Kick-off: small AC servo motor with absolute encoder

Our customer builds loaders and tool changers for a large machine-tool manufacturer, which wants a lower price from him every year. He needs 20,000 plain-shaft servo motors a year for his light axes, at a works cost of no more than €80. The amplifier is separate and keeps the stop circuit.

What he needs:
- 0.65 N m at stall, 2.5 N m peak and 350 W at 6000 rpm, from a 200 V class three-phase amplifier, at 40 °C ambient, bolted to a metal machine face.
- Mounting: 60 mm servo flange, pilot 50 h7 by 3 mm, four M5 screws on a 70 mm circle, shaft 9 h6 with its tip 25 mm in front of the mounting face.
- Motors sit side by side at 66 mm, with 100 mm free behind the mounting face.
- The motor rides on a moving axis: 1.2 kg at most.
- Belts load the shaft with 200 N across, at worst at its tip, and 50 N along. The bearings must have a rated life of 10,000 hours at an average of 2000 rpm.
- The shaft angle must be known at power-up, within 3 arcminutes. The turn count must survive three years switched off on a 2 Ah, 6 V battery in the cabinet.
- Coolant spray: IP65 with both plugs fitted.
- His cables stay. The power plug takes 1.0 mm pins in two rows of three, 4 mm apart along the row, with 4.6 mm between the rows. The three phases are in the rear row and the earth is in the middle of the front row, where it must connect first. The two other places are for a later version with a brake. Two M2 screws, 24 mm apart, hold the plug. The feedback plug is round, with ten ways.

We are a small-motor maker. Our presses drop one finished piece a stroke, and final assembly has no way to solder down inside a housing. Please plan around both.

**Design reasoning**

**What the axis asks of the motor**

At 6000 rpm (628 rad/s), 350 W means 0.56 N m, so the stall rating of 0.65 N m sizes the winding. The worst shaft load is 200 N at the tip, 25 mm in front of the mounting face. The 66 mm spacing keeps the body within the 60 mm frame and puts both sockets on top.

**Torque from 30 mm of iron**

I choose a permanent-magnet rotor, 30 mm over the magnets, inside a stator with a 31 mm bore. Torque is shear × 2πr²L. With r = 15 mm and L = 30 mm, 0.65 N m needs 15 kPa. A potted winding of this size should sustain about 22 kPa, an estimate still to be tested. A 20 mm stack would need 23 kPa and has no margin.

A winding spread over many slots runs smoothly, but its ends stand out about 12 mm a side, against 3.2 mm for coils wound on single teeth. That adds some 18 mm to a motor that reaches 89.5 mm behind the face, and breaks the 100 mm limit. So there are twelve teeth with one coil each, and eight poles.

Four coils of 38 turns in series make a phase. With about 0.85 T in the gap, the torque constant is 1.5 × √2 × 2 × 152 × 0.866 × 0.85 × 0.015 × 0.030 = 0.21 N m/A. Stall takes 3.1 A and peak 12 A. At 6000 rpm the back voltage is 0.07 × 628 × √3 = 76 V between lines, well inside the 200 V class.

A phase has about 1.1 ohm, so stall heats the copper with 3 × 3.1² × 1.07 = 31 W, and more once it is hot. Alumina-filled epoxy round the coils leads this to the iron, then through the housing and the front shield to the machine face.

**Stopping the cogging, holding the magnets**

Twelve teeth and eight poles cog every 15°. The rotor is two 15 mm stacks turned 7.5° against each other, so their cogging opposes. Sixteen crowned neodymium magnets are bonded between small ribs on the sheets. At 6000 rpm each 2.2 g magnet pulls outward with 0.0022 × 0.0137 × 628² = 12 N, which the bond and a 0.1 mm glass band hold. Brass rings at both ends give two planes for balancing.

Nested blanking would take rotor sheets from the stator's bore, but our press drops one piece a stroke. Rotor sheets get their own strip. The 31 mm slugs are scrap: about 0.17 kg a motor, or 3.5 t a year.

**One cup for stator and rear bearing**

A stator tube with a separate rear cover adds a joint, a seal and an alignment error, and the running gap is only 0.4 mm over the band. I make housing and rear wall one casting, so that the stator seat and the rear bearing seat are bored in one chucking.

Die-cast A380 suits the volume. A die at, say, €50,000 adds €0.50 a motor over five years, while milling from a block costs minutes on every one. Mass settles the metal: housing and front shield come to about 0.2 kg, and iron would add some 0.33 kg, which uses up the margin to the 1.2 kg limit.

The casting thins to about 1.6 mm by the power socket, so I don't shrink the stator in. It slides in cold and is bonded with epoxy. Peak torque shears that bond by only 2500 / (27.5 × π × 55 × 30) = 0.02 MPa. A 3 mm dowel keys the stack as well.

**Bearings for a load at the tip**

The bearing centres are 45 mm apart, at 8.5 and 53.5 mm. The front one carries 200 × 78.5 / 45 = 349 N. A 6901, 12 × 24 × 6 and 2.9 kN, would last (2900/349)³ = 574 million turns, or 4,800 hours at 2000 rpm. The 6902, 15 × 28 × 7 and 4.3 kN, gives 15,600 hours. The 50 N pull and 30 N preload don't shorten that: 0.56 × 349 + 1.9 × 80 = 347 N, below 349 N.

It locates the rotor. Its outer ring seats on a shoulder and is bonded in, with a circlip behind it for knocks. The rear 608 slides, because aluminium outgrows steel by 45 × 9e-6 × 60 = 0.024 mm over a 60 K rise. A wave washer preloads it with 30 N, and an O-ring keeps its outer ring from creeping.

The C45 shaft is weakest where the 9 mm end meets its shoulder: 200 × 22 / (π × 9³ / 32) = 61 MPa in bending, which the 0.5 mm root radius may double. C45 bears that: it endures some 250 MPa in rotating bending.

**Knowing the angle within 3 arcminutes**

A complete bought encoder would take a large share of €80, so I build one from a glass code disc, infrared LEDs and photodiode arrays. The disc can sit 0.019 mm off centre: 0.009 from the hub's fit, 0.005 from the stub and 0.005 from the track. At a track radius of 13.2 mm, one reading head would err by 0.019 / 13.2 rad = 4.9 arcminutes. Two opposite heads cancel this in their mean.

The hub slides on the shaft until feelers set 0.3 mm between disc and masks; a set screw on a flat then locks it. With the 5 V off, the board only pulses its heads, at an estimated 60 µA.

**Power without soldering in the housing**

Soldered phase leads would need a joint deep in the cup, or slack to solder them outside it, and the 4 mm behind the potted coils already holds the earth lead. Instead, a ring-shaped board behind the coils makes the series and star connections. It is soldered and potted before the stator goes in. The phase pins reach through a window in the housing and 4.2 mm into a socket on that board.

The earth pin leads the phases by 1 mm. Its lead is crimped at both ends and has its own screw in the rear wall. The LED leads are soldered on the open back of the encoder board, outside the housing.

Pins are headed brass. The insert, socket shell and encoder cap are moulded in flame-retardant glass-filled PBT, which insulates the live parts. Five thin leads run from the feedback socket through a clip and a loop to the encoder board, with slack to hold the cap aside.

**Keeping coolant out**

An FKM lip seal, sunk 1.5 mm into the pilot, runs at 4.4 m/s on a 14 mm track, which needs hardening to 55 HRC; the shaft's specification doesn't call for it yet. The shield has an O-ring. Gaskets under cap and power socket are squeezed from 1.0 to 0.8 mm.

**Building and opening it**

The rear bearing's O-ring and the earth lead go in first, while the housing is empty. Stator and dowel follow. Shield, front bearing and balanced rotor slide in as one unit, held by four M3 screws. Then come the power socket, preload washer, encoder, cap and, last, the lip seal.

Four screws open the cap, but a changed encoder needs its commutation zero taken again. The potted stator can't be repaired.

**Check against the brief**

- Stall torque and 350 W at 40 °C: to be tested. By calculation 3.1 A gives the torque, but the winding's temperature decides how long it lasts, and must first be worked out with the iron's loss at 400 Hz. The rating relies on the metal machine face.
- Peak 2.5 N m: 12 A by calculation; saturation and magnets to be tested. The phase socket is rated 8 A, so this stays open: its maker must approve 12 A for the customer's longest peak, still to be asked, or a stronger socket must go in.
- 6000 rpm on 200 V: met, 76 V back voltage.
- Flange, pilot, screws and shaft: met, 59.6 mm square, 50 h7 × 3 mm, 5.5 mm holes on 70 mm, 9 h6 with its tip at 25 mm.
- Spacing: met, 60 mm wide. Length: met, 89.5 mm behind the face.
- Mass: met, at most 1.0 kg.
- Shaft loads: met across. A rearward push of 50 N exceeds the 30 N preload and lets the front bearing's play through; its effect on the encoder is to be tested. Before release, a washer above 50 N must replace this one, or the play be worked out against the disc's 0.3 mm gap.
- Bearing life: met, 15,600 hours against 10,000; steady running at 6000 rpm under full load would give 5,200.
- Angle within 3 arcminutes: to be tested. Each of the 512 lines spans 42 arcminutes, so the interpolation error must be worked out.
- Turn count: 2 Ah / 60 µA = 3.8 years; the current is to be tested.
- IP65: to be tested.
- Customer's plugs: power met, with 1.0 mm pins at 4 and 4.6 mm, M2 threads 24 mm apart and two places free for the brake. Feedback is round, with ten ways; pin pattern and key must be checked against his plug.
- Press and soldering limits: met.
- 20,000 a year at €80: not costed; parts, machining and assembly must be priced. The one-piece casting, the encoder built from parts and the cold-fitted stator serve it.

The winding has no temperature sensor, so overload protection rests with the amplifier; the customer has yet to confirm that its cut-out can be set for this motor.

design.py (build123d, millimetres) builds the pieces and their assembly, and ends with product, the parts list, where each made piece names the folder of its shop programs. Its other words: bodies: what moves as one, the first standing still; joins: how the copies of a body hold; joints: a tree, each at 0 in the pose drawn; flexible: thin and springy; cables: drawn only; order: each copy with the way it comes from, and how far; show: about six seconds of the product at work; stands: false if it is held, hung or bolted down; mounted: what a wall, door or bench holds; set: formed after fitting; part_of: the larger machine; in_place: wound, tied or threaded where it sits; carries: the load of its use; yearly: how many are made in a year; spec: the ratings, loads, sizes and flows of such a product; drives: what moves each axis; tolerances: datums, sizes and fits that matter, by piece. Part 1 of 2:

FILE: design.py
"""AC servo motor, 60 mm flange: 350 W, 6000 rpm, 0.65 N m, 8 poles, 12 teeth, absolute optical encoder.

In the pieces, Z runs along the shaft toward the rear and Y is up. Shield, housing and shaft count Z from the mounting face."""
import functools
import math

from build123d import *


# ---- mounting face: servo flange 60, pilot 50 h7, PCD 70 for M5, shaft 9 h6 x 25
FLANGE, FLANGE_T, FLANGE_CORNER, FLANGE_BREAK, FLANGE_DRAFT = 59.6, 6, 3.5, 0.5, 1.5
FLANGE_REAR_BREAK = 0.3  # cast on the flange's rear edge
FLANGE_PARTING = FLANGE_T - FLANGE_REAR_BREAK
PILOT_D, PILOT_H, PILOT_ROOT = 50, 3, 0.4
MOUNT_PCD, MOUNT_HOLE = 70, 5.5
TIE_X, TIE_Y, TIE_HOLE, TIE_LENGTH = 26.5, 16, 3.4, 10
NOTCH_W, NOTCH_DEPTH, NOTCH_DRAFT = 6.4, 3.7, 4
STOCK = 0.5  # on cast faces that are machined
LEAD_IN = 0.5

# ---- seal and bearings
SEAL_ID, SEAL_OD, SEAL_W, SEAL_Z = 14, 25, 4, -1.5
FRONT_ID, FRONT_OD, FRONT_W, FRONT_Z = 15, 28, 7, 5  # bearing 6902
REAR_ID, REAR_OD, REAR_W, REAR_Z = 8, 22, 7, 50  # bearing 608
FRONT_SEAT = 28.02  # the outer ring is bonded in with retaining compound
CREEP_CORD, CREEP_GROOVE_D, CREEP_GROOVE_W = 1, 23.6, 1.3  # the rear ring slides in an H6 seat; an O-ring centres it and keeps it from creeping
SHOULDER_BORE = 24  # bears on the outer ring only
BORE_CLIP_T, BORE_CLIP_GROOVE, BORE_CLIP_SLOT = 1.2, 29.4, 1.3  # DIN 472 28 x 1.2
SHAFT_CLIP_T, SHAFT_CLIP_GROOVE, SHAFT_CLIP_SLOT = 1, 14.3, 1.1  # DIN 471 15 x 1
SHIM_T = 0.2  # DIN 988, chosen from 0.1 to 0.5 at assembly: they take up the circlips' play and set the preload
BORE_SHIM, SHAFT_SHIM, WASHER_SHIM = (20, FRONT_OD), (FRONT_ID, 21), (16, REAR_OD)
BORE_CLIP_Z, SHAFT_CLIP_Z = FRONT_Z + FRONT_W + SHIM_T, FRONT_Z - SHIM_T - SHAFT_CLIP_T
BORE_CLIP_PLAY = 0.05  # left by the shim, so that the ring springs home: the bearing seats on its shoulder, and the ring only catches knocks
BORE_GROOVE_Z = BORE_CLIP_Z + BORE_CLIP_T + BORE_CLIP_PLAY - BORE_CLIP_SLOT
WAVE_OD, WAVE_ID, WAVE_T, WAVE_H = 21.6, 17.8, 0.3, 1.2  # 2.06 high when free

# ---- inside of the front shield
SPIGOT_D, SPIGOT_BORE, SPIGOT_END = 54.97, 48, 10.5
RING_ID, RING_CORD = 52, 1.5
RING_GROOVE_D, RING_GROOVE_W, RING_GROOVE_Z = 52.6, 2, 7.2
BORE_CLIP_MARGIN = 2.1  # DIN 472: metal behind the groove
FRONT_BOSS_D, FRONT_BOSS_END, FRONT_BOSS_BREAK, HOLLOW_FLOOR = 32, BORE_GROOVE_Z + BORE_CLIP_SLOT + BORE_CLIP_MARGIN, 0.7, 3
RIBS, RIB_T, RIB_TOP = 8, 2, 7
INNER_DRAFT = 3.5

# ---- housing
BODY, BODY_ARM, BODY_ROUND, BODY_HOLLOW, BODY_END, BODY_DRAFT, BODY_BREAK = 60, 39.4, 2.5, 4.5, 60.5, 0.7, 0.6
STATOR_SEAT, CORE_D, CORE_DRAFT = 55, 54.4, 1.3
REAR_WALL, REAR_BOSS_D, REAR_BOSS_Z = 4, 30, 50
TIE_THREAD, CAP_THREAD = 9, 5.5  # tapped depths
EARTH_AT = (-12.5, 17.5)
DOWEL_D, DOWEL_L, DOWEL_DEPTH, DOWEL_DRILL = 3, 20, 20.2, 2.9  # keys the stator with its socket under the window
DOWEL_R, DOWEL_TURN, DOWEL_NOTCH = 28.3, 300, 3.15
TAG_T, TAG_L, TAG_BARREL, LOCK_T = 0.5, 8.5, (2, 4), 1  # crimp ring terminal M3 and its lock washer
SOCKET_Z, SOCKET_SEAT = 49, 29.1
WINDOW_W, WINDOW_L, WINDOW_R = 16, 13, 2.5

# ---- stator
TEETH, SHEET, SHEETS, STACK_Z = 12, 0.5, 60, 16
STACK = SHEET * SHEETS  # stator and rotor are stacked to this height within 0.25, a sheet more or less as the strip runs
STATOR_OD, STATOR_BORE = 54.96, 31  # slides into the cold housing and is bonded there, which leaves the thin casting unstrained
TOOTH_W, SHOE_W, SHOE_X, YOKE_X, YOKE_Y, SLOT_R = 4, 6.1, 16.4, 24.8, 5.3, 0.3  # a coated slot's mouth is 1.6 wide, for a winding needle of 1.2
COAT = 0.2  # insulates the iron without a seam: through the slots, round their edges and over both end faces
SADDLE_H, SADDLE_R, SADDLE_PLAY, SADDLE_DRAFT = 0.8, 0.6, 0.05, 3
CHEEK_WALL, CHEEK_H, CHEEK_LEG, CHEEK_PLAY, CHEEK_DRAFT, INNER_CHEEK_W, OUTER_CHEEK_W = 0.8, 3.6, 3, 0.05, 0.5, 7, 9.6
CHEEK_T = CHEEK_WALL + 2 * (CHEEK_LEG + CHEEK_H) * math.tan(math.radians(CHEEK_DRAFT))
SADDLE_Y, INNER_CHEEK_X, OUTER_CHEEK_X = TOOTH_W / 2 + COAT + SADDLE_PLAY, SHOE_X + COAT + CHEEK_PLAY + CHEEK_T / 2, YOKE_X - COAT - CHEEK_PLAY - CHEEK_T / 2
WIRE, WIRE_PITCH, COIL_X, LEAD_BEND, LEAD_JOG, LEAD_OUT = 0.5, 0.55, 17.85, 0.8, 1.7, 0.6  # round wire, and its size over the enamel
COIL_Y, COIL_R, COIL_RUN = SADDLE_Y - SADDLE_R, SADDLE_R + WIRE_PITCH / 2, STACK + 2 * (COAT + SADDLE_H - SADDLE_R)
TURNS, COLUMNS, LAYER_STARTS = 38, 11, (0, 1, 1, 3)  # in all; side by side; the first that each layer covers, which leaves the needle a lane of 1.5
COIL_CROWN = COAT + SADDLE_H + len(LAYER_STARTS) * WIRE_PITCH  # beyond the stack; 0.6 of resin lies between it and the board
RING_BOARD_OD, RING_BOARD_ID, RING_BOARD_T, WIRE_HOLE = 50, 32.6, 1, 0.8
RING_BOARD_Z, COIL_TIP = STACK_Z + STACK + COAT + CHEEK_H, STACK / 2 + COAT + CHEEK_H + RING_BOARD_T + LEAD_OUT
RING_BOARD_TOP = RING_BOARD_Z + RING_BOARD_T
POT_D, POT_BORE, POT_FRONT_BORE, POT_FLAT, POT_Z, POT_END = 51.6, 31.2, 34, 25.2, 11.6, 52.5  # its mould counts from the stack's rear face
COIL_START = (COIL_X, 0)
COIL_END = (COIL_X + LAYER_STARTS[-1] * WIRE_PITCH - LEAD_JOG, -(COIL_Y + COIL_R + (len(LAYER_STARTS) - 1) * WIRE_PITCH))
PHASE_SOCKET, PHASE_DEPTH, PHASE_FUNNEL = (11.6, 5.4, 2.4), 4.6, 1.8  # on the board, its mouths under the window
PHASE_LEG_Y, PHASE_LEG_D, PHASE_LEG_HOLE = 23.2, 1, 1.2

# ---- rotor
POLES, ROWS, SKEW = 8, 2, 7.5
ROTOR_OD, ROTOR_CORE, ROTOR_BORE, ROTOR_SEAT = 30, 24.8, 16, 16.05
ROTOR_RIB_W, ROTOR_RIB_H, MAGNET_SPAN, MAGNET_EDGE, BOND = 0.8, 0.5, 41, 0.7, 0.03
SKEW_HOLE, SKEW_HOLE_R = 1.6, 10.2  # for the two pins of the press
BAND_T, BALANCE_D, BALANCE_BORE, BALANCE_T = 0.1, 27, 16.1, 1.2

# ---- shaft
OUTPUT_D, OUTPUT_L, OUTPUT_ROOT, TIP_THREAD, TIP_SINK, SHAFT_BREAK = 9, 25, 0.5, 6, 3.5, 0.3
REAR_CENTRE = 2.5
JOURNAL_Z, COLLAR_D, NECK_D, STEP_D, STUB_Z, SHAFT_END = 2.3, 18.5, 11, 7.6, 63.5, 72.5
STUB_D, STUB_FLAT, STUB_FLAT_L, FLAT_TURN = 5.99, 2.6, 4, 60  # a close sliding fit in the encoder's hub, with a flat that clocks it

# ---- power socket; Z is up
GASKET_T, GASKET_GAP, GASKET_HOLE, STOP_D = 1, 0.8, 4.6, 4.4  # 50 Shore A, squeezed by a fifth
SOCKET_W, SOCKET_L, SOCKET_BASE, SOCKET_R = 34, 16, 1.9, 1.5
HORNS_W, HORNS_L, HORNS_GAP, HORNS_H, DECK_H = 32.4, 13, 16.2, 7.3, 3.3
JACK_X, JACK_FLOOR, JACK_WELL, JACK_HOLE, JACK_D, JACK_H, JACK_LENGTH = 12, 2.3, 5, 2.8, 4.5, 4.8, 7
HORN_POCKET, HORN_POCKET_Y, HORN_POCKET_H = (5.2, 1.4), 4.5, 5.7
INSERT_W, INSERT_L, INSERT_H, INSERT_PLAY = 13, 11, 5.1, 0.1
INSERT_RIM, INSERT_RIM_H, INSERT_KEY, INSERT_UNDER, CELL_FLOOR = 1, 1, 1.2, -2, -0.6
WELD_BITE, WELD_LAND, WELD_LEAD, WELD_FILL = 0.2, 0.5, 0.4, 2  # shear joint: a side over the shell's opening, its land and lead-in, and how high its melt fills the play
GATE_RELIEF = (0.6, 3)  # in the shell, for the stub of the insert's gate
CELL_W, REAR_CELL_L, FRONT_CELL_L, FRONT_CELL_Y, SLEEVE_D, SLEEVE_END = 3, 3.2, 4.9, 2.15, 2.6, -4.4
PIN_PITCH, PIN_D, PIN_NOSE, PIN_COLLAR, PIN_COLLAR_H = 4, 1, 0.3, 1.4, 0.5
PHASE_PIN, EARTH_PIN = (-8.9, 3.9), (-4.4, 4.9)  # tail and tip: the earth makes first and breaks last, by 1 mm
PIN_ROW = SOCKET_Z - RING_BOARD_TOP - PHASE_SOCKET[2] / 2  # the phases' tails plug into the stator's socket
PHASE_SPOTS, EARTH_SPOT = [(k * PIN_PITCH, PIN_ROW) for k in (-1, 0, 1)], (0, 1.6)  # U, V, W, and the earth in the middle of the front row
FLAG_D, FLAG_H, FLAG_L, FLAG_BARREL, FLAG_Z = 1.9, 2.4, 3.6, 1.7, -3.3  # the earth lead's contact
MOULD_DRAFT = 1

# ---- encoder; Z counts from the housing's rear face
BASE_D, BASE_T, BASE_HOLE, BASE_SPIGOT_D, BASE_SPIGOT_BORE, BASE_DRAFT = 43, 4, 9, 21.98, 17, 2
BASE_SPIGOT_L = BODY_END - REAR_Z - REAR_W - WAVE_H - SHIM_T
BASE_SCREW_R, BASE_SCREW_TURN, M25_HOLE, M25_LENGTH = 17, 90, 2.9, 8
POST_R, POST_TURN, POST_D, POST_H, POST_THREAD = 18.3, 30, 4.4, 15, 5.5
BOARD_PIN_D, BOARD_PIN_L, BOARD_PIN_TURN, BOARD_PIN_DRILL, BOARD_PIN_HOLE, BOARD_PIN_SLOT = 2, 6, 125, 1.9, 2.05, 2.6  # two dowels, in a hole and a slot of the board
HEADS, TRACK_R = 2, 13.2  # opposite each other: run-out and side play of the disc cancel in the mean of their readings
TOWER_D, TOWER_H, LED_HOLE, LED_POCKET, LED_SEAT, LED_SLOT_W, LED_SLOT_END = 8.4, 11.4, 4.75, 5.8, 5.6, 4.2, 19.8
LED_D, LED_CAN, LED_L, LED_RIM, LED_RIM_H, LED_LEAD, LED_PITCH, LED_KNEE, LED_RISE_R = 4.7, 4.4, 5.6, 5.4, 0.4, 0.45, 2.54, 1.6, 18.6  # TO-46 with a lens
HUB_D, HUB_BORE, HUB_L, HUB_FLANGE, HUB_FLANGE_T, HUB_SPIGOT, HUB_SPIGOT_L, HUB_SCREW_Z = 13, 6, 7.5, 16, 1.5, 9, 1.3, 3
DISC_OD, DISC_ID, DISC_T = 31, 9.2, 1  # its hole leaves room to centre it by its track
ARRAY, ARRAY_H, MASK, MASK_H, MASK_GAP = 5, 1.5, (3, 2.5), 0.4, 0.3
HUB_Z = BODY_END + POST_H - ARRAY_H - MASK_GAP - DISC_T - HUB_L  # from the mounting face; the hub meets no shoulder, and slides 0.7 each way to set the gap
BOARD_D, BOARD_T, BOARD_FLAT, BOARD_HOLE, LED_PAD_HOLE = 42, 1.6, 18, 2.2, 0.8
HEADER_Y, HEADER, HEADER_WALL, HEADER_FLOOR, HEADER_PITCH, PLUG_H = 11, (8, 3.7, 4.7), 0.5, 1.2, 1.25, 5.7
CLIP, CLIP_WALL, CLIP_Y = (9, 4, 1.8), 0.5, 15  # holds the feedback leads to the cap's ceiling, away from the disc

# ---- encoder cap; Z counts from the housing's rear face
CAP, CAP_ARM, CAP_ROUND, CAP_HOLLOW, CAP_L, CAP_TOP, CAP_BREAK = 58.6, 38.2, 1.9, 5.1, 19.5, 28.6, 0.6
EAR_T, RECESS_X, RECESS_Y, RECESS_R, RECESS_ROUND = 4, 23, 12.5, 2.5, 1.3
CAP_SCREW_X, CAP_SCREW_Y = 25.9, 15.7
CAP_WALL, CAP_LIP, DOME_D, DOME_END, DOME_ROUND = 2.7, 0.9, 49, 29, 3.5
PAD_X, PAD_Y, PILOT_HOLE, PILOT_DEPTH, CAP_OPENING = 13.7, 21.9, 2.1, 5.7, 10

# ---- feedback socket; Z is up
PLATE_W, PLATE_L, PLATE_T, PLATE_R, PLATE_Z, PLATE_SCREW_X, PLATE_SCREW_Y = 38.4, 18.4, 2, 2.5, 10.2, 16.3, 6.2
SHELL_D, SHELL_H = 12, 8.6
SHELL_BORE, SHELL_BACK_D, SHELL_BACK, SIGNAL_PIN, SIGNAL_PITCH, SIGNAL_TAIL, PLATE_SCREW_L = 9.6, 9.6, 3, 0.6, 1.8, 4.2, 7
PLATE_RING_ID, PLATE_RING_CORD, PLATE_GROOVE = 12, 1, (11.8, 14.6, 0.8)
SIGNAL_SPOTS = [((k - (n - 1) / 2) * SIGNAL_PITCH, row * SIGNAL_PITCH) for row, n in ((-1, 3), (0, 4), (1, 3)) for k in range(n)]

UP = (Align.CENTER, Align.CENTER, Align.MIN)
DOWN = (Align.CENTER, Align.CENTER, Align.MAX)


def tan(degrees):
    return math.tan(math.radians(degrees))


def polar(radius, degrees):
    return radius * math.cos(math.radians(degrees)), radius * math.sin(math.radians(degrees))


def turned(point, degrees):
    along, across = polar(point[0], degrees), polar(point[1], degrees + 90)
    return along[0] + across[0], along[1] + across[1]


def circle_spots(radius, count, first=0):
    return [polar(radius, first + 360 * k / count) for k in range(count)]


def corner_spots(x, y):
    return [(x, y), (-x, y), (-x, -y), (x, -y)]


def section(points):
    """Half section (radius, z) of a round body; a third number rounds that corner."""
    with BuildSketch(Plane.XZ) as half:
        Polygon(*[p[:2] for p in points], align=None)
        for r, z, radius in (p for p in points if len(p) == 3):
            fillet(half.vertices().sort_by_distance((r, z, 0))[0], radius)
    return half.sketch


def cross(size, arm, outer_r, hollow_r, z=0.0):
    """Section of body and cap: a square whose corners are relieved for the mounting screws and their key."""
    with BuildSketch(Plane.XY.offset(z)) as outline:
        Rectangle(size, arm)
        Rectangle(arm, size)
        corners = outline.vertices().sort_by_distance((0, 0, 0))
        fillet(corners[4:], outer_r)
        for x, y in corner_spots(arm / 2, arm / 2):
            fillet(outline.vertices().sort_by_distance((x, y, 0))[0], hollow_r)
    return outline.sketch


def drafted(outline, amount, angle):
    """The outline extruded, with its sides leaning in by the angle (out, if negative)."""
    with BuildPart() as prisms:
        for face in outline.faces():
            way = face.normal_at() * math.copysign(1, amount)
            with BuildPart() as prism:
                extrude(face, amount)
                draft([side for side in prism.faces() if abs(side.normal_at().dot(way)) < 0.5], Plane(face.center(), z_dir=way), angle)
    return prisms.part


def drill_hole(d, depth):
    """Down from z = 0, with the drill's point."""
    with BuildPart() as hole:
        revolve(section([(0, 0), (d / 2, 0), (d / 2, -depth), (0, -depth - d / 2 / tan(70))]), Axis.Z)
    return hole.part


def drilled(d, pitch, thread):
    """A blind tapped hole down from z = 0: the thread at its major diameter, then the tap drill."""
    with BuildPart() as hole:
        Cylinder(d / 2, thread, align=DOWN)
        add(drill_hole(d - pitch, thread + 3 * pitch))
    return hole.part


# ================================================================ front shield
def flange_outline(z):
    inset = (FLANGE_PARTING - z) * tan(FLANGE_DRAFT)
    with BuildSketch(Plane.XY.offset(z)) as outline:
        Rectangle(FLANGE - 2 * inset, FLANGE - 2 * inset)
        chamfer(outline.vertices(), FLANGE_CORNER - inset * (2 - math.sqrt(2)))
    return outline.sketch


def notch_outlines(z):
    width = NOTCH_W + 2 * (NOTCH_DEPTH - z) * tan(NOTCH_DRAFT)
    with BuildSketch(Plane.XY.offset(z)) as outline:
        with Locations(*corner_spots(TIE_X + NOTCH_W, TIE_Y)):
            SlotCenterToCenter(2 * NOTCH_W, width)
    return outline.sketch


@functools.cache
def shield_casting():
    """As cast: stock on face, pilot, spigot and bores. Both edges of the flange are chamfered through the stock, so that facing leaves them broken."""
    lean, back, top = tan(INNER_DRAFT), FLANGE_T + STOCK, FRONT_BOSS_END + STOCK
    pilot, spigot, boss, nose = PILOT_D / 2 + STOCK, SPIGOT_D / 2 + STOCK, FRONT_BOSS_D / 2, -PILOT_H - STOCK
    rim = SPIGOT_END + STOCK
    with BuildPart() as casting:
        add(drafted(flange_outline(FLANGE_PARTING), FLANGE_BREAK - FLANGE_PARTING, FLANGE_DRAFT))
        add(drafted(flange_outline(FLANGE_PARTING), back - FLANGE_PARTING, 45))
        add(drafted(flange_outline(FLANGE_BREAK), -FLANGE_BREAK - STOCK, 45))
        add(drafted(notch_outlines(NOTCH_DEPTH), FLANGE_BREAK - NOTCH_DEPTH, -NOTCH_DRAFT), mode=Mode.SUBTRACT)
        add(drafted(notch_outlines(FLANGE_BREAK), -FLANGE_BREAK - STOCK, -45), mode=Mode.SUBTRACT)
        revolve(section([(0, nose), (pilot, nose), (pilot + PILOT_H * lean, -STOCK), (0, -STOCK)]), Axis.Z)
        revolve(section([(0, back), (spigot + (rim - back) * lean, back), (spigot, rim), (0, rim)]), Axis.Z)
        revolve(section([(0, rim), (boss + (top - rim) * lean, rim), (boss, top), (0, top)]), Axis.Z)
        revolve(section([(boss + (top - rim) * lean, rim), (boss + (top - HOLLOW_FLOOR) * lean, HOLLOW_FLOOR, 1.5),
                         (SPIGOT_BORE / 2 - (rim - HOLLOW_FLOOR) * lean, HOLLOW_FLOOR, 1.5), (SPIGOT_BORE / 2, rim)]), Axis.Z, mode=Mode.SUBTRACT)
        with BuildSketch(Plane.XY.offset(RIB_TOP), mode=Mode.PRIVATE) as ribs:
            with PolarLocations((FRONT_BOSS_D + SPIGOT_BORE) / 4, RIBS):
                Rectangle((SPIGOT_BORE - FRONT_BOSS_D) / 2, RIB_T)
        add(drafted(ribs.sketch, HOLLOW_FLOOR - RIB_TOP - STOCK, -INNER_DRAFT - 1))
        # cored bores for seal and bearing, which meet under the shoulder
        neck, seat, waist = SHOULDER_BORE / 2 - STOCK, FRONT_OD / 2 - STOCK, SEAL_Z + SEAL_W
        revolve(section([(0, nose), (neck + (waist - nose) * lean, nose), (neck, waist - STOCK), (neck - lean, waist), (neck, FRONT_Z + STOCK),
                         (seat - (top - FRONT_Z) * lean, FRONT_Z + STOCK), (seat, top), (0, top)]), Axis.Z, mode=Mode.SUBTRACT)
    return casting.part


def make_front_shield():
    far, pilot, spigot, seal, seat = FLANGE, PILOT_D / 2, SPIGOT_D / 2, SEAL_OD / 2, FRONT_SEAT / 2
    groove, clip, small = RING_GROOVE_D / 2, BORE_GROOVE_Z, SHAFT_BREAK
    with BuildPart() as shield:
        add(shield_casting())
        # turned from the front: mounting face and pilot
        revolve(section([(0, -PILOT_H), (pilot - small, -PILOT_H), (pilot, small - PILOT_H), (pilot, 0, PILOT_ROOT), (far, 0), (far, -FLANGE_T), (0, -FLANGE_T)]), Axis.Z, mode=Mode.SUBTRACT)
        # turned from the rear: spigot with its O-ring groove
        revolve(section([(far, FLANGE_T), (spigot, FLANGE_T), (spigot, RING_GROOVE_Z), (groove, RING_GROOVE_Z), (groove, RING_GROOVE_Z + RING_GROOVE_W),
                         (spigot, RING_GROOVE_Z + RING_GROOVE_W), (spigot, SPIGOT_END - LEAD_IN), (spigot - LEAD_IN, SPIGOT_END), (SPIGOT_BORE / 2 - 1, SPIGOT_END),
                         (FRONT_BOSS_D / 2 + 1, FRONT_BOSS_END - FRONT_BOSS_BREAK - 1), (FRONT_BOSS_D / 2 - FRONT_BOSS_BREAK, FRONT_BOSS_END), (0, FRONT_BOSS_END),
                         (0, STACK_Z + 1), (far, STACK_Z + 1)]), Axis.Z, mode=Mode.SUBTRACT)
        # seal bore, shoulder, bearing seat and circlip groove
        revolve(section([(0, -PILOT_H), (seal + LEAD_IN, -PILOT_H), (seal, LEAD_IN - PILOT_H), (seal, SEAL_Z + SEAL_W), (SHOULDER_BORE / 2, SEAL_Z + SEAL_W),
                         (SHOULDER_BORE / 2, FRONT_Z), (seat, FRONT_Z), (seat, clip), (BORE_CLIP_GROOVE / 2, clip), (BORE_CLIP_GROOVE / 2, clip + BORE_CLIP_SLOT),
                         (seat, clip + BORE_CLIP_SLOT), (seat, FRONT_BOSS_END - small), (seat + small, FRONT_BOSS_END), (0, FRONT_BOSS_END)]), Axis.Z, mode=Mode.SUBTRACT)
        with PolarLocations(MOUNT_PCD / 2, 4, 45):
            Cylinder(MOUNT_HOLE / 2, FLANGE_T, align=UP, mode=Mode.SUBTRACT)
        with Locations(*corner_spots(TIE_X, TIE_Y)):
            Cylinder(TIE_HOLE / 2, FLANGE_T, align=UP, mode=Mode.SUBTRACT)
    return shield.part


# ================================================================ housing
@functools.cache
def housing_casting():
    """As cast: a cup with the rear bearing's boss, and stock on both ends and in the bores."""
    front, parting, rear, floor = FLANGE_T - STOCK, FLANGE_T + BODY_BREAK, BODY_END + STOCK, BODY_END - REAR_WALL
    lean, seat = tan(INNER_DRAFT), REAR_OD / 2 - STOCK
    with BuildPart() as casting:
        outline = cross(BODY, BODY_ARM, BODY_ROUND, BODY_HOLLOW, parting)
        add(drafted(outline, rear - parting, BODY_DRAFT))
        add(drafted(outline, front - parting, 45))
        # the room for the stator and the cored bearing bore
        revolve(section([(0, front), (CORE_D / 2, front), (CORE_D / 2 - (floor - front) * tan(CORE_DRAFT), floor, 1.2),
                         (REAR_BOSS_D / 2 + (floor - REAR_BOSS_Z) * lean, floor, 1), (REAR_BOSS_D / 2, REAR_BOSS_Z), (seat, REAR_BOSS_Z),
                         (seat - (floor - REAR_BOSS_Z) * lean, floor), (seat, rear), (0, rear)]), Axis.Z, mode=Mode.SUBTRACT)
    return casting.part


def make_housing():
    bore, seat, top = STATOR_SEAT / 2, REAR_OD / 2, Plane((0, SOCKET_SEAT, SOCKET_Z), (1, 0, 0), (0, 1, 0))
    with BuildPart() as housing:
        add(housing_casting())
        split(bisect_by=Plane.XY.offset(FLANGE_T), keep=Keep.TOP)
        split(bisect_by=Plane.XY.offset(BODY_END), keep=Keep.BOTTOM)
        # stator seat with a 20 degree lead-in for the O-ring, and the rear bearing's seat
        revolve(section([(0, FLANGE_T), (bore + tan(20), FLANGE_T), (bore, FLANGE_T + 1), (bore, STACK_Z + STACK), (0, STACK_Z + STACK)]), Axis.Z, mode=Mode.SUBTRACT)
        revolve(section([(0, REAR_BOSS_Z), (seat + LEAD_IN, REAR_BOSS_Z), (seat, REAR_BOSS_Z + LEAD_IN), (seat, BODY_END - SHAFT_BREAK),
                         (seat + SHAFT_BREAK, BODY_END), (0, BODY_END)]), Axis.Z, mode=Mode.SUBTRACT)
        with Locations((0, 0, REAR_Z + REAR_W / 2)):  # groove for the bearing's O-ring
            Cylinder(CREEP_GROOVE_D / 2, CREEP_GROOVE_W, mode=Mode.SUBTRACT)
        with Locations(*[Location((x, y, FLANGE_T), (180, 0, 0)) for x, y in corner_spots(TIE_X, TIE_Y)]):
            add(drilled(3, 0.5, TIE_THREAD), mode=Mode.SUBTRACT)
        with Locations(*[(x, y, BODY_END) for x, y in corner_spots(CAP_SCREW_X, CAP_SCREW_Y)]):
            add(drilled(2.5, 0.45, CAP_THREAD), mode=Mode.SUBTRACT)
        with BuildSketch(Plane.XY.offset(BODY_END)):  # M2.5 for the encoder base, M3 for the earth tag
            with Locations(*circle_spots(BASE_SCREW_R, 3, BASE_SCREW_TURN)):
                Circle(2.5 / 2)
            with Locations(EARTH_AT):
                Circle(3 / 2)
        extrude(amount=-REAR_WALL - 1, mode=Mode.SUBTRACT)
        with Locations((*polar(DOWEL_R, DOWEL_TURN), BODY_END)):  # reamed for the stator's dowel, under the cap's gasket
            Cylinder(DOWEL_D / 2, DOWEL_DEPTH, align=DOWN, mode=Mode.SUBTRACT)
            add(drill_hole(DOWEL_DRILL, DOWEL_DEPTH + LEAD_IN), mode=Mode.SUBTRACT)
        with BuildSketch(top):  # seat of the power socket
            Rectangle(BODY, SOCKET_L + 2 * INSERT_PLAY)
        extrude(amount=1, mode=Mode.SUBTRACT)
        with BuildSketch(top):  # window for its pins and M2.5 for its jack screws
            RectangleRounded(WINDOW_W, WINDOW_L, WINDOW_R)
            with Locations((-JACK_X, 0), (JACK_X, 0)):
                Circle(2.5 / 2)
        extrude(amount=-JACK_LENGTH - 1, mode=Mode.SUBTRACT)
    return housing.part


# ================================================================ shaft and rotor
def shaft_steps():
    """(diameter, where it starts), from the tip to the encoder's stub."""
    return [(OUTPUT_D, -OUTPUT_L), (SEAL_ID, -PILOT_H), (FRONT_ID, JOURNAL_Z), (COLLAR_D, FRONT_Z + FRONT_W), (ROTOR_SEAT, STACK_Z - BALANCE_T),
            (NECK_D, STACK_Z + STACK + BALANCE_T), (REAR_ID, REAR_Z), (STEP_D, REAR_Z + REAR_W + LEAD_IN), (STUB_D, STUB_Z)]


def shaft_lengths():
    """(diameter, start, end, chamfer at the start, chamfer at the end) of each step."""
    steps = shaft_steps()
    edge = lambda d, beside, size: size if d - beside > 2 * LEAD_IN else max(0, (d - beside) / 2)
    return [(d, start, end, edge(d, before, SHAFT_BREAK if before else LEAD_IN), edge(d, after, SHAFT_BREAK))
            for (d, start), (after, end), (before, _) in zip(steps, [*steps[1:], (0, SHAFT_END)], [(0, 0), *steps])]


def make_shaft():
    with BuildPart() as shaft:
        for d, start, end, first, last in shaft_lengths():
            rim = [(d / 2 - first, start), (d / 2, start + first), (d / 2, end - last), (d / 2 - last, end)]
            revolve(section([(0, start), *dict.fromkeys(rim), (0, end)]), Axis.Z)
        fillet([e for e in shaft.edges().filter_by(GeomType.CIRCLE).filter_by_position(Axis.Z, -PILOT_H, -PILOT_H) if e.radius < OUTPUT_D / 2 + 1], OUTPUT_ROOT)
        with BuildSketch(Plane.XY.offset(SHAFT_CLIP_Z)):  # circlip groove
            Circle(FRONT_ID)
            Circle(SHAFT_CLIP_GROOVE / 2, mode=Mode.SUBTRACT)
        extrude(amount=SHAFT_CLIP_SLOT, mode=Mode.SUBTRACT)
        with Locations(Location((0, 0, -OUTPUT_L), (180, 0, 0))):  # M3 in a 60 degree centre, to draw a pulley on
            add(drilled(3, 0.5, TIP_THREAD), mode=Mode.SUBTRACT)
            Cone(0, TIP_SINK / 2, TIP_SINK / 2 / tan(30), align=DOWN, mode=Mode.SUBTRACT)
        with Locations((0, 0, SHAFT_END)):  # the second centre, for turning and grinding
            Cone(0, REAR_CENTRE / 2, REAR_CENTRE / 2 / tan(30), align=DOWN, mode=Mode.SUBTRACT)
        with Locations((STUB_FLAT, 0, HUB_Z + HUB_SCREW_Z)):  # flat for the hub's set screw
            Box(STUB_D, STUB_D, STUB_FLAT_L, align=(Align.MIN, Align.CENTER, Align.CENTER), mode=Mode.SUBTRACT)
    return shaft.part


def skew_holes():
    """Two pairs: the first stack goes on the press's pins by one pair and the second by the other, which turns it by the skew."""
    return [spot for first in (SKEW / 2, 90 - SKEW / 2) for spot in circle_spots(SKEW_HOLE_R, 2, first)]


def make_rotor_lamination():
    with BuildPart() as lamination:
        with BuildSketch():
            Circle(ROTOR_CORE / 2)
            with PolarLocations(ROTOR_CORE / 2, POLES, 180 / POLES):  # ribs that space the magnets
                RectangleRounded(2 * ROTOR_RIB_H, ROTOR_RIB_W, SHEET / 2)
            Circle(ROTOR_BORE / 2, mode=Mode.SUBTRACT)
            with Locations(*skew_holes()):
                Circle(SKEW_HOLE / 2, mode=Mode.SUBTRACT)
        extrude(amount=SHEET)
    return lamination.part


def make_balance_ring():
    with BuildPart() as ring:
        Cylinder(BALANCE_D / 2, BALANCE_T, align=UP)
        Hole(BALANCE_BORE / 2)
    return ring.part


def make_magnet():
    """Crowned, with edges a quarter as thick as the middle, against cogging."""
    inner, half = ROTOR_CORE / 2 + BOND, MAGNET_SPAN / 2
    with BuildPart() as magnet:
        with BuildSketch():
            with BuildLine():
                ThreePointArc(polar(inner, -half), (inner, 0), polar(inner, half))
                Line(polar(inner, half), polar(inner + MAGNET_EDGE, half))
                ThreePointArc(polar(inner + MAGNET_EDGE, half), (ROTOR_OD / 2, 0), polar(inner + MAGNET_EDGE, -half))
                Line(polar(inner + MAGNET_EDGE, -half), polar(inner, -half))
            make_face()
        extrude(amount=STACK / ROWS)
    return magnet.part


def make_magnet_band():
    with BuildPart() as band:
        Cylinder(ROTOR_OD / 2 + BAND_T, STACK, align=UP)
        Hole(ROTOR_OD / 2)
    return band.part


# ================================================================ stator
def slot_corners(inset=0):
    """The slot between the tooth on +X and the next, or what its coat leaves of it: (x, y, corner radius), open toward the bore."""
    half, flank, shoe, tooth, yoke = 180 / TEETH, SHOE_W / 2 + inset, SHOE_X + inset, TOOTH_W / 2 + inset, YOKE_X - inset
    side = [(SHOE_X - 2, flank, 0), (shoe, flank, SLOT_R + inset), (shoe, tooth, SLOT_R - inset), (yoke, tooth, SLOT_R - inset), (yoke, YOKE_Y - inset * tan(half / 2), 0)]
    return [*side, *[(*turned((x, -y), 2 * half), r) for x, y, r in side[::-1]]]


def slot_outline(inset=0):
    with BuildSketch() as slot:
        Polygon(*[p[:2] for p in slot_corners(inset)], align=None)
        for x, y, r in (p for p in slot_corners(inset) if p[2]):
            fillet(slot.vertices().sort_by_distance((x, y, 0))[0], r)
    return slot.sketch


def make_stator_lamination():
    with BuildPart() as lamination:
        with BuildSketch():
            Circle(STATOR_OD / 2)
            Circle(STATOR_BORE / 2, mode=Mode.SUBTRACT)
            with PolarLocations(0, TEETH):
                add(slot_outline(), mode=Mode.SUBTRACT)
            with Locations(polar(DOWEL_R, DOWEL_TURN)):  # clocks the sheets in the stacking fixture, and the stack on its dowel
                Circle(DOWEL_NOTCH / 2, mode=Mode.SUBTRACT)
        extrude(amount=SHEET)
    return lamination.part


def make_slot_coat():
    """Epoxy powder, fused onto the bonded stack with bore and rim masked."""
    with BuildPart() as coat:
        with BuildSketch(Plane.XY.offset(-COAT)):
            Circle(POT_D / 2)
            Circle(STATOR_BORE / 2, mode=Mode.SUBTRACT)
            with PolarLocations(0, TEETH):
                add(slot_outline(COAT), mode=Mode.SUBTRACT)
        extrude(amount=STACK + 2 * COAT)
        with BuildSketch():  # the iron
            Circle(STATOR_OD / 2)
            with PolarLocations(0, TEETH):
                add(slot_outline(), mode=Mode.SUBTRACT)
        extrude(amount=STACK, mode=Mode.SUBTRACT)
    return coat.part


def tooth_room(reach):
    """The coated tooth's place under an insulator, wider toward the tips of the legs."""
    mouth = SADDLE_Y + CHEEK_LEG * tan(SADDLE_DRAFT)
    with BuildPart() as room:
        with BuildSketch(Plane.YZ.offset(SHOE_X - reach)):
            Polygon((-SADDLE_Y, 0), (-mouth, -CHEEK_LEG), (mouth, -CHEEK_LEG), (SADDLE_Y, 0), align=None)
        extrude(amount=YOKE_X - SHOE_X + 2 * reach)
    return room.part


def cheek_outlines(z, play=0):
    with BuildSketch(Plane.XY.offset(z)) as cheeks:
        for x, width in ((INNER_CHEEK_X, INNER_CHEEK_W), (OUTER_CHEEK_X, OUTER_CHEEK_W)):
            with Locations((x, 0)):
                Rectangle(CHEEK_T + 2 * play, width + 2 * play)
    return cheeks.sketch


def make_tooth_insulator():
    """A saddle on the tooth's end face (z = 0) that carries the wire clear round its edges, and a cheek at each side of the coil, whose legs plug into the slots."""
    with BuildPart() as insulator:
        add(drafted(cheek_outlines(-CHEEK_LEG), CHEEK_LEG + CHEEK_H, CHEEK_DRAFT))
        with BuildSketch(Plane.YZ.offset(INNER_CHEEK_X)) as saddle:
            Rectangle(2 * SADDLE_Y, SADDLE_H, align=(Align.CENTER, Align.MIN))
            fillet(saddle.vertices().group_by(Axis.Y)[-1], SADDLE_R)
        extrude(amount=OUTER_CHEEK_X - INNER_CHEEK_X)
        add(tooth_room(1), mode=Mode.SUBTRACT)
    return insulator.part


def winding():
    """The coil corner by corner: (radius, step sideways, straight after it).
    Each layer steps to its next turn a corner earlier than the layer below, and its last corner, a wide one, climbs to the next layer."""
    corners = []  # (radius, step, how far the straights before and after it stand off its nominal centre)
    for layer, first in enumerate(LAYER_STARTS):
        off, step = COIL_R + layer * WIRE_PITCH, WIRE_PITCH if layer % 2 else -WIRE_PITCH
        corners += [(off, step if k % 4 == 3 else 0, off, off) for k in range(4 * (COLUMNS - first) - 2)]
        corners.append((off + 1.5 * WIRE_PITCH, 0, off, off + WIRE_PITCH))
    corners = corners[:4 * TURNS - 1]
    return [(radius, step, (2 * COIL_Y if k % 2 else COIL_RUN) + before - radius + after - next_radius)
            for k, ((radius, step, before, _), (next_radius, _, _, after)) in enumerate(zip(corners, [*corners[1:], (0, 0, 0, 0)]))]


@functools.cache
def wire_corner(radius, step):
    with BuildPart() as corner:
        with BuildSketch(Plane.YZ):
            Circle(WIRE / 2)
        if step:
            helix = Edge.make_helix(4 * WIRE_PITCH, WIRE_PITCH, radius, normal=(0, 0, step), lefthand=step < 0)
            sweep(path=Pos(0, radius) * Rot(0, 0, -90) * helix, is_frenet=True)
        else:
            revolve(axis=Axis((0, radius, 0), (0, 0, 1)), revolution_arc=90)
    return corner.part


def wire_end(plane, *points):
    """A length of wire through points of that plane, with round bends; it starts along Z."""
    with BuildPart() as end:
        with BuildLine(plane) as way:
            FilletPolyline(*points, radius=LEAD_BEND)
        with BuildSketch(Plane(plane.from_local_coords(points[0]))):
            Circle(WIRE / 2)
        sweep(path=way.line)
    return end.part


def make_coil():
    """Wound about X; both ends rise through the connection board, near its inner edge."""
    crown, (x, y), jog = COIL_RUN / 2 + COIL_R, COIL_END, (COIL_RUN + LEAD_JOG) / 2
    place, lengths = Plane((COIL_X, COIL_Y, crown), (0, 1, 0), (-1, 0, 0)).location, []
    for radius, step, run in winding():
        lengths.append(place * wire_corner(radius, step))
        place *= Pos(0, radius, step) * Rot(0, 0, 90) * Pos(run, -radius)
        lengths.append(place * Plane.YZ.location * Cylinder(WIRE / 2, run, align=DOWN))
    start = wire_end(Plane.YZ.offset(COIL_X), (0, COIL_TIP), (0, crown), (COIL_Y, crown))
    end = wire_end(Plane.XZ.offset(-y), (x + LEAD_JOG, COIL_RUN / 2), (x + LEAD_JOG, jog), (x, jog), (x, COIL_TIP))
    return start.fuse(*lengths, end, glue=True)


def make_potting():
    """Filled epoxy, cast under vacuum round both coil ends, down each slot and over the connection board and all its joints; it leads the winding's heat to the iron."""
    side, board = WIRE_PITCH / 2 - COIL_END[1], RING_BOARD_Z - STACK_Z
    edge = [(INNER_CHEEK_X, side - WIRE_PITCH), (COIL_END[0] + LEAD_JOG - WIRE, side), (OUTER_CHEEK_X, side)]
    with BuildSketch() as coil:
        Polygon(*[(x, -y) for x, y in edge], *edge[::-1], align=None)
    with BuildPart() as potting:
        with BuildSketch(Plane.XY.offset(-COAT)):
            Circle(POT_D / 2)
            Circle(POT_FRONT_BORE / 2, mode=Mode.SUBTRACT)
        extrude(amount=POT_Z - STACK_Z + COAT)
        with BuildSketch(Plane.XY.offset(STACK + COAT)):
            Circle(POT_D / 2)
            with Locations((0, POT_FLAT)):  # the mould shuts here on the socket's mouths
                Rectangle(POT_D, POT_D, align=(Align.CENTER, Align.MIN), mode=Mode.SUBTRACT)
        extrude(amount=POT_END - STACK_Z - STACK - COAT)
        with BuildSketch(Plane.XY.offset(-COAT)), PolarLocations(0, TEETH):
            add(slot_outline(COAT))
        extrude(amount=STACK + 2 * COAT)
        Hole(POT_BORE / 2)
        # what it is cast round: coils, insulators, wire ends, board and socket
        with BuildSketch(Plane.XY.offset(-COIL_CROWN)), PolarLocations(0, TEETH):
            add(coil.sketch)
        extrude(amount=STACK + 2 * COIL_CROWN, mode=Mode.SUBTRACT)
        with BuildSketch(Plane.XY.offset(STACK - board)), PolarLocations(0, TEETH):
            add(cheek_outlines(0, 2 * CHEEK_PLAY))
        extrude(amount=2 * board - STACK, mode=Mode.SUBTRACT)
        with BuildSketch(Plane.XY.offset(STACK + COAT)), PolarLocations(0, TEETH):
            with Locations(COIL_START):
                Circle(WIRE_HOLE / 2)
            with Locations((COIL_END[0] + LEAD_JOG / 2, COIL_END[1])):
                SlotCenterToCenter(LEAD_JOG, WIRE_HOLE)
        extrude(amount=COIL_TIP - STACK / 2 - COAT, mode=Mode.SUBTRACT)
        with BuildSketch(Plane.XY.offset(board)):
            Circle(RING_BOARD_OD / 2)
            Circle(RING_BOARD_ID / 2, mode=Mode.SUBTRACT)
        extrude(amount=RING_BOARD_T, mode=Mode.SUBTRACT)
        with Locations((0, POT_FLAT, board + RING_BOARD_T)):
            Box(*PHASE_SOCKET, align=(Align.CENTER, Align.MAX, Align.MIN), mode=Mode.SUBTRACT)
    return potting.part


def make_phase_socket():
    """Stands on the board (z = 0) with three legs through it; each closed cell holds a spring contact behind a funnel."""
    mouths = Plane((0, POT_FLAT, PHASE_SOCKET[2] / 2), (1, 0, 0), (0, 1, 0))
    with BuildPart() as socket:
        with Locations((0, POT_FLAT)):
            Box(*PHASE_SOCKET, align=(Align.CENTER, Align.MAX, Align.MIN))
        with Locations(*[(x, PHASE_LEG_Y) for x, _ in PHASE_SPOTS]):
            Cylinder(PHASE_LEG_D / 2, RING_BOARD_T, align=DOWN)
        with Locations(mouths), Locations(*[(x, 0) for x, _ in PHASE_SPOTS]):
            CounterSinkHole(PIN_D / 2, PHASE_FUNNEL / 2, PHASE_DEPTH, 60)
    return socket.part


def make_connection_board():
    with BuildPart() as board:
        with BuildSketch():
            Circle(RING_BOARD_OD / 2)
            Circle(RING_BOARD_ID / 2, mode=Mode.SUBTRACT)
            with PolarLocations(0, TEETH):
                with Locations(COIL_START, COIL_END):
                    Circle(WIRE_HOLE / 2, mode=Mode.SUBTRACT)
            with Locations(*[(x, PHASE_LEG_Y) for x, _ in PHASE_SPOTS]):
                Circle(PHASE_LEG_HOLE / 2, mode=Mode.SUBTRACT)
        extrude(amount=RING_BOARD_T)
    return board.part


# ================================================================ power socket
def insert_rim(play):
    """The insert's flange; one cut corner lets it in one way only."""
    with BuildSketch() as rim:
        Rectangle(INSERT_W + 2 * (INSERT_RIM + play), INSERT_L + 2 * (INSERT_RIM + play))
        chamfer(rim.vertices().sort_by(Axis((0, 0, 0), (1, 1, 0)))[-1], INSERT_KEY)
    return rim.sketch


def insert_opening(bite=0):
    """The shell's opening for the insert, or the weld's step that is so much wider all round."""
    with BuildSketch() as opening:
        RectangleRounded(INSERT_W + 2 * (INSERT_PLAY + bite), INSERT_L + 2 * (INSERT_PLAY + bite), 0.5 + bite)
    return opening.sketch


def socket_shell_outside():
    with BuildPart() as shell:
        with BuildSketch(mode=Mode.PRIVATE) as foot:
            RectangleRounded(SOCKET_W, SOCKET_L, SOCKET_R)
        add(drafted(foot.sketch, SOCKET_BASE, 2 * MOULD_DRAFT))
        with BuildSketch(Plane.XY.offset(SOCKET_BASE), mode=Mode.PRIVATE) as horns:
            RectangleRounded(HORNS_W, HORNS_L, SOCKET_R)
        add(drafted(horns.sketch, HORNS_H - SOCKET_BASE, MOULD_DRAFT))
        with BuildSketch(Plane.XY.offset(DECK_H), mode=Mode.PRIVATE) as gap:  # leaves the two horns that guide the plug
            Rectangle(HORNS_GAP, SOCKET_L)
        add(drafted(gap.sketch, HORNS_H - DECK_H, -MOULD_DRAFT), mode=Mode.SUBTRACT)
        with BuildSketch(Plane.XY.offset(JACK_FLOOR), mode=Mode.PRIVATE) as wells:
            with Locations((-JACK_X, 0), (JACK_X, 0)):
                Circle(JACK_WELL / 2)
        add(drafted(wells.sketch, HORNS_H - JACK_FLOOR, -MOULD_DRAFT), mode=Mode.SUBTRACT)
        with BuildSketch(mode=Mode.PRIVATE) as stops:  # two collars seat on the housing and set the gasket's squeeze
            with Locations((-JACK_X, 0), (JACK_X, 0)):
                Circle(STOP_D / 2 + GASKET_GAP * tan(MOULD_DRAFT))
        add(drafted(stops.sketch, -GASKET_GAP, MOULD_DRAFT))
    return shell.part


def make_socket_shell():
    with BuildPart() as shell:
        add(socket_shell_outside())
        with BuildSketch(mode=Mode.PRIVATE) as rebate:
            add(insert_rim(INSERT_PLAY))
            with Locations((INSERT_W / 2 + INSERT_RIM, 0)):
                Rectangle(*GATE_RELIEF, align=(Align.MIN, Align.CENTER))
        add(drafted(rebate.sketch, INSERT_RIM_H, MOULD_DRAFT), mode=Mode.SUBTRACT)
        add(drafted(Pos(0, 0, INSERT_RIM_H) * insert_opening(), DECK_H - INSERT_RIM_H, MOULD_DRAFT), mode=Mode.SUBTRACT)
        with BuildSketch(Plane.XY.offset(-GASKET_GAP), mode=Mode.PRIVATE) as holes:
            with Locations((-JACK_X, 0), (JACK_X, 0)):
                Circle(JACK_HOLE / 2)
        add(drafted(holes.sketch, GASKET_GAP + JACK_FLOOR, MOULD_DRAFT), mode=Mode.SUBTRACT)
        with BuildSketch(mode=Mode.PRIVATE) as pockets:  # the horns are cored from below
            with Locations(*corner_spots(JACK_X, HORN_POCKET_Y)):
                RectangleRounded(*HORN_POCKET, 0.5)
        add(drafted(pockets.sketch, HORN_POCKET_H, MOULD_DRAFT), mode=Mode.SUBTRACT)
    return shell.part


def make_socket_insert(pins=True, welded=True):
    """Six cells, moulded round four pins; the two without a pin are the brake version's. The front cells are longer, so that the plug goes on one way only."""
    with BuildPart() as insert:
        add(drafted(insert_rim(0), INSERT_RIM_H, MOULD_DRAFT))
        with BuildSketch(mode=Mode.PRIVATE) as block:
            RectangleRounded(INSERT_W, INSERT_L, 0.5)
        add(drafted(Pos(0, 0, INSERT_RIM_H) * block.sketch, INSERT_H - INSERT_RIM_H, MOULD_DRAFT))
        add(drafted(block.sketch, INSERT_UNDER, MOULD_DRAFT))
        if welded:  # the step has melted into the shell's wall, and fills the play round the block
            add(drafted(Pos(0, 0, INSERT_RIM_H) * insert_opening(), WELD_FILL, MOULD_DRAFT))
        else:  # as moulded: the step of the shear joint, with its lead-in
            extrude(Pos(0, 0, INSERT_RIM_H) * insert_opening(WELD_BITE), WELD_LAND)
            add(drafted(Pos(0, 0, INSERT_RIM_H + WELD_LAND) * insert_opening(WELD_BITE), WELD_LEAD, 45))
        with BuildSketch(Plane.XY.offset(SLEEVE_END), mode=Mode.PRIVATE) as sleeves:  # cover the live tails down to the stator's socket
            with Locations(*PHASE_SPOTS):
                Circle(SLEEVE_D / 2)
        add(drafted(sleeves.sketch, INSERT_UNDER - SLEEVE_END, -MOULD_DRAFT))
        with BuildSketch(Plane.XY.offset(INSERT_H), mode=Mode.PRIVATE) as cells:
            with Locations(*PHASE_SPOTS):
                RectangleRounded(CELL_W, REAR_CELL_L, 0.5)
            with Locations(*[(x, FRONT_CELL_Y) for x, _ in PHASE_SPOTS]):
                RectangleRounded(CELL_W, FRONT_CELL_L, 0.5)
        add(drafted(cells.sketch, CELL_FLOOR - INSERT_H, MOULD_DRAFT), mode=Mode.SUBTRACT)
        if pins:
            add(socket_pins(), mode=Mode.SUBTRACT)
    return insert.part


def pin_profile(tail, tip):
    """z = 0 is the underside of the insert's flange; the collar anchors the pin in the middle of the cells' floor."""
    r, end, low, high = PIN_D / 2, PIN_D / 2 - PIN_NOSE * tan(30), (INSERT_UNDER + CELL_FLOOR - PIN_COLLAR_H) / 2, (INSERT_UNDER + CELL_FLOOR + PIN_COLLAR_H) / 2
    return [(0, tail), (end, tail), (r, tail + PIN_NOSE), (r, low), (PIN_COLLAR / 2, low), (PIN_COLLAR / 2, high), (r, high), (r, tip - PIN_NOSE), (end, tip), (0, tip)]


def make_power_pin():
    with BuildPart() as pin:
        revolve(section(pin_profile(*PHASE_PIN)), Axis.Z)
    return pin.part

def make_earth_pin():
    with BuildPart() as pin:
        revolve(section(pin_profile(*EARTH_PIN)), Axis.Z)
    return pin.part


def socket_pins():
    return [*(Pos(*spot) * make_power_pin() for spot in PHASE_SPOTS), Pos(*EARTH_SPOT) * make_earth_pin()]


def make_earth_contact():
    """A sprung sleeve that grips the earth pin's tail, with the lead's crimp barrel at its side."""
    with BuildPart() as contact:
        Cylinder(FLAG_D / 2, FLAG_H)
        with BuildSketch(Plane.YZ.offset(FLAG_L)):
            Circle(FLAG_BARREL / 2)
        extrude(amount=PIN_D / 2 - FLAG_L)
        Hole(PIN_D / 2)
    return contact.part


def make_socket_gasket():
    with BuildPart() as gasket:
        with BuildSketch():
            RectangleRounded(SOCKET_W, SOCKET_L, SOCKET_R)
            RectangleRounded(WINDOW_W, WINDOW_L, WINDOW_R, mode=Mode.SUBTRACT)
            with Locations((-JACK_X, 0), (JACK_X, 0)):
                Circle(GASKET_HOLE / 2, mode=Mode.SUBTRACT)
        extrude(amount=GASKET_T)
    return gasket.part


# ================================================================ encoder
def board_pin_spots():
    return circle_spots(POST_R, 2, BOARD_PIN_TURN)


@functools.cache
def base_casting(slot=True):
    """As cast: stock under the plate, on the spigot and on the posts. Each LED sits in a tower, and its leads leave by a slot."""
    lean, foot = tan(INNER_DRAFT + 2), -BASE_SPIGOT_L - STOCK
    spigot = BASE_SPIGOT_D / 2 + STOCK
    with BuildPart() as casting:
        revolve(section([(BASE_SPIGOT_BORE / 2, foot), (spigot, foot), (spigot + BASE_SPIGOT_L * lean, -STOCK), (BASE_D / 2, -STOCK),
                         (BASE_D / 2 - (BASE_T + STOCK) * lean, BASE_T), (BASE_HOLE / 2 - STOCK, BASE_T), (BASE_HOLE / 2 - STOCK - BASE_T * lean, 0),
                         (BASE_SPIGOT_BORE / 2 + foot * lean, 0, 0.8)]), Axis.Z)
        with BuildSketch(Plane.XY.offset(POST_H + STOCK), mode=Mode.PRIVATE) as posts:
            with Locations(*circle_spots(POST_R, 3, POST_TURN), *board_pin_spots()):
                Circle(POST_D / 2)
        add(drafted(posts.sketch, BASE_T - POST_H - STOCK, -BASE_DRAFT))
        with BuildSketch(Plane.XY.offset(TOWER_H), mode=Mode.PRIVATE) as tower:
            with PolarLocations(TRACK_R, HEADS):
                Circle(TOWER_D / 2)
        add(drafted(tower.sketch, BASE_T - TOWER_H, -BASE_DRAFT))
        if slot:
            with BuildSketch(Plane.XY.offset(LED_SEAT), mode=Mode.PRIVATE) as pocket:
                with PolarLocations(TRACK_R, HEADS):
                    Circle(LED_POCKET / 2)
            add(drafted(pocket.sketch, foot - LED_SEAT, -INNER_DRAFT), mode=Mode.SUBTRACT)
            with BuildSketch(Plane.XY.offset(BASE_T), mode=Mode.PRIVATE) as way_out:
                with PolarLocations((TRACK_R + LED_SLOT_END) / 2, HEADS):
                    RectangleRounded(LED_SLOT_END - TRACK_R, LED_SLOT_W, 1)
            add(drafted(way_out.sketch, -BASE_T - STOCK, -INNER_DRAFT - 2), mode=Mode.SUBTRACT)
    return casting.part


def make_encoder_base():
    spigot = BASE_SPIGOT_D / 2
    with BuildPart() as base:
        add(base_casting())
        # the spigot centres it in the bearing's bore, and its end backs the wave washer's shim
        revolve(section([(0, -BASE_SPIGOT_L), (spigot - SHAFT_BREAK, -BASE_SPIGOT_L), (spigot, SHAFT_BREAK - BASE_SPIGOT_L), (spigot, 0), (BASE_D, 0),
                         (BASE_D, -FLANGE_T), (0, -FLANGE_T)]), Axis.Z, mode=Mode.SUBTRACT)
        split(bisect_by=Plane.XY.offset(POST_H), keep=Keep.BOTTOM)
        Hole(BASE_HOLE / 2)
        with Locations(*circle_spots(BASE_SCREW_R, 3, BASE_SCREW_TURN)):
            Hole(M25_HOLE / 2)
        with PolarLocations(TRACK_R, HEADS):
            Cylinder(LED_HOLE / 2, TOWER_H, align=UP, mode=Mode.SUBTRACT)
        with Locations(*[(x, y, POST_H) for x, y in circle_spots(POST_R, 3, POST_TURN)]):
            add(drilled(2, 0.4, POST_THREAD), mode=Mode.SUBTRACT)
        with Locations(*[(x, y, POST_H) for x, y in board_pin_spots()]):  # reamed for the board's dowels
            Cylinder(BOARD_PIN_D / 2, BOARD_PIN_L - BOARD_T, align=DOWN, mode=Mode.SUBTRACT)
            add(drill_hole(BOARD_PIN_DRILL, BOARD_PIN_L - BOARD_T + LEAD_IN), mode=Mode.SUBTRACT)
    return base.part


def make_disc_hub():
    r, bore, small, end = HUB_D / 2, HUB_BORE / 2, SHAFT_BREAK, HUB_L + HUB_SPIGOT_L
    with BuildPart() as hub:
        revolve(section([(bore + small, 0), (r - small, 0), (r, small), (r, HUB_L - HUB_FLANGE_T), (HUB_FLANGE / 2, HUB_L - HUB_FLANGE_T), (HUB_FLANGE / 2, HUB_L),
                         (HUB_SPIGOT / 2, HUB_L), (HUB_SPIGOT / 2, end - small), (HUB_SPIGOT / 2 - small, end), (bore, end), (bore, small)]), Axis.Z)
        with BuildSketch(Plane.YZ):  # M3 for the set screw
            with Locations((0, HUB_SCREW_Z)):
                Circle(3 / 2)
        extrude(amount=r, mode=Mode.SUBTRACT)
    return hub.part


def make_code_disc():
    with BuildPart() as disc:
        Cylinder(DISC_OD / 2, DISC_T, align=UP)
        Hole(DISC_ID / 2)
    return disc.part


def make_infrared_led():
    """Its lens sends a parallel beam, 4 across, onto the mask. The flange's top is z = 0; the leads are formed down, outward and up through the board."""
    knee, out, tip = LED_KNEE - LED_SEAT, LED_RISE_R - TRACK_R, POST_H + BOARD_T + LEAD_OUT - LED_SEAT
    with BuildPart() as led:
        revolve(section([(0, -LED_RIM_H), (LED_RIM / 2, -LED_RIM_H), (LED_RIM / 2, 0), (LED_D / 2, 0), (LED_D / 2, LED_CAN, 0.2), (0, LED_CAN)]), Axis.Z)
        with Locations((0, 0, LED_L - LED_D / 2 + 0.1)):  # lens
            Sphere(LED_D / 2 - 0.1)
        for y in (-LED_PITCH / 2, LED_PITCH / 2):
            with BuildLine() as lead:
                FilletPolyline((0, y, -LED_RIM_H), (0, y, knee), (out, y, knee), (out, y, tip), radius=0.8)
            with BuildSketch(Plane((0, y, -LED_RIM_H))):
                Circle(LED_LEAD / 2)
            sweep(path=lead.line)
    return led.part


def make_photodiode_array():
    """Hangs under the board (z = 0); the slit mask lies on its window."""
    with BuildPart() as array:
        Box(ARRAY, ARRAY, ARRAY_H - MASK_H, align=DOWN)
        Box(*MASK, ARRAY_H, align=DOWN)
    return array.part


def make_encoder_board():
    with BuildPart() as board:
        with BuildSketch():
            Circle(BOARD_D / 2)
            with Locations((0, BOARD_FLAT)):  # the feedback leads pass here
                Rectangle(BOARD_D, BOARD_D, align=(Align.CENTER, Align.MIN), mode=Mode.SUBTRACT)
            with Locations(*circle_spots(POST_R, 3, POST_TURN)):
                Circle(BOARD_HOLE / 2, mode=Mode.SUBTRACT)
            with Locations(*corner_spots(LED_RISE_R, LED_PITCH / 2)):
                Circle(LED_PAD_HOLE / 2, mode=Mode.SUBTRACT)
            with Locations(board_pin_spots()[0]):
                Circle(BOARD_PIN_HOLE / 2, mode=Mode.SUBTRACT)
            with Locations(board_pin_spots()[1]):
                SlotOverall(BOARD_PIN_SLOT, BOARD_PIN_HOLE, BOARD_PIN_TURN, mode=Mode.SUBTRACT)
        extrude(amount=BOARD_T)
    return board.part


def plug_outline(z):
    """A five-way plug of 1.25 pitch; its rib lets it in one way only."""
    with BuildSketch(Plane.XY.offset(z)) as outline:
        Rectangle(HEADER[0] - 2 * HEADER_WALL, HEADER[1] - 2 * HEADER_WALL)
        with Locations((0, HEADER[1] / 2 - HEADER_WALL)):
            Rectangle(2 * HEADER_PITCH, 2 * HEADER_WALL)
    return outline.sketch


def make_encoder_header():
    with BuildPart() as header:
        Box(*HEADER, align=UP)
        extrude(plug_outline(HEADER_FLOOR), HEADER[2], mode=Mode.SUBTRACT)
    return header.part


def make_encoder_plug():
    with BuildPart() as plug:
        extrude(plug_outline(HEADER_FLOOR), PLUG_H - HEADER_FLOOR)
    return plug.part


def make_lead_clip():
    """Sticks on by its back (z = 0); the leads slide in under its tongue, side by side."""
    wide, long, high = CLIP
    with BuildPart() as clip:
        Box(wide, long, high, align=DOWN)
        with Locations((2 * CLIP_WALL, 0, -CLIP_WALL)):
            Box(wide, long, high - 2 * CLIP_WALL, align=DOWN, mode=Mode.SUBTRACT)
    return clip.part


# ================================================================ encoder cap
def cap_outline(inset, z, recessed=True):
    """The cap's section, so far inside its foot. The top arm is cut flat; behind the ears four recesses take the screw heads."""
    outer_r, top = max(CAP_ROUND - inset, 0.6), CAP_TOP - inset * (inset >= CAP_LIP)
    with BuildSketch() as outline:
        add(cross(CAP - 2 * inset, CAP_ARM - 2 * inset, outer_r, CAP_HOLLOW + inset))
        with Locations((0, CAP_ARM / 2 + CAP_HOLLOW)):
            Rectangle(CAP_ARM - 2 * inset, CAP_HOLLOW + CAP_ROUND, align=(Align.CENTER, Align.MIN))
        if inset >= CAP_LIP:
            with Locations((0, top)):
                Rectangle(CAP, CAP, align=(Align.CENTER, Align.MIN), mode=Mode.SUBTRACT)
            fillet(outline.vertices().group_by(Axis.Y)[-1], outer_r)
        if recessed:
            with Locations(*corner_spots(RECESS_X + CAP_ARM / 2, RECESS_Y + CAP_ARM / 2)):
                RectangleRounded(CAP_ARM + 2 * inset, CAP_ARM + 2 * inset, RECESS_R + inset, mode=Mode.SUBTRACT)
            for x, y in corner_spots(CAP / 2 - inset, RECESS_Y - inset):
                fillet(outline.vertices().sort_by_distance((x, y, 0))[0], outer_r)
            for x, y in corner_spots(RECESS_X - inset, CAP_ARM / 2 - inset):
                fillet(outline.vertices().sort_by_distance((x, y, 0))[0], max(RECESS_ROUND - inset, 0.6))
    return Pos(0, 0, z) * outline.sketch
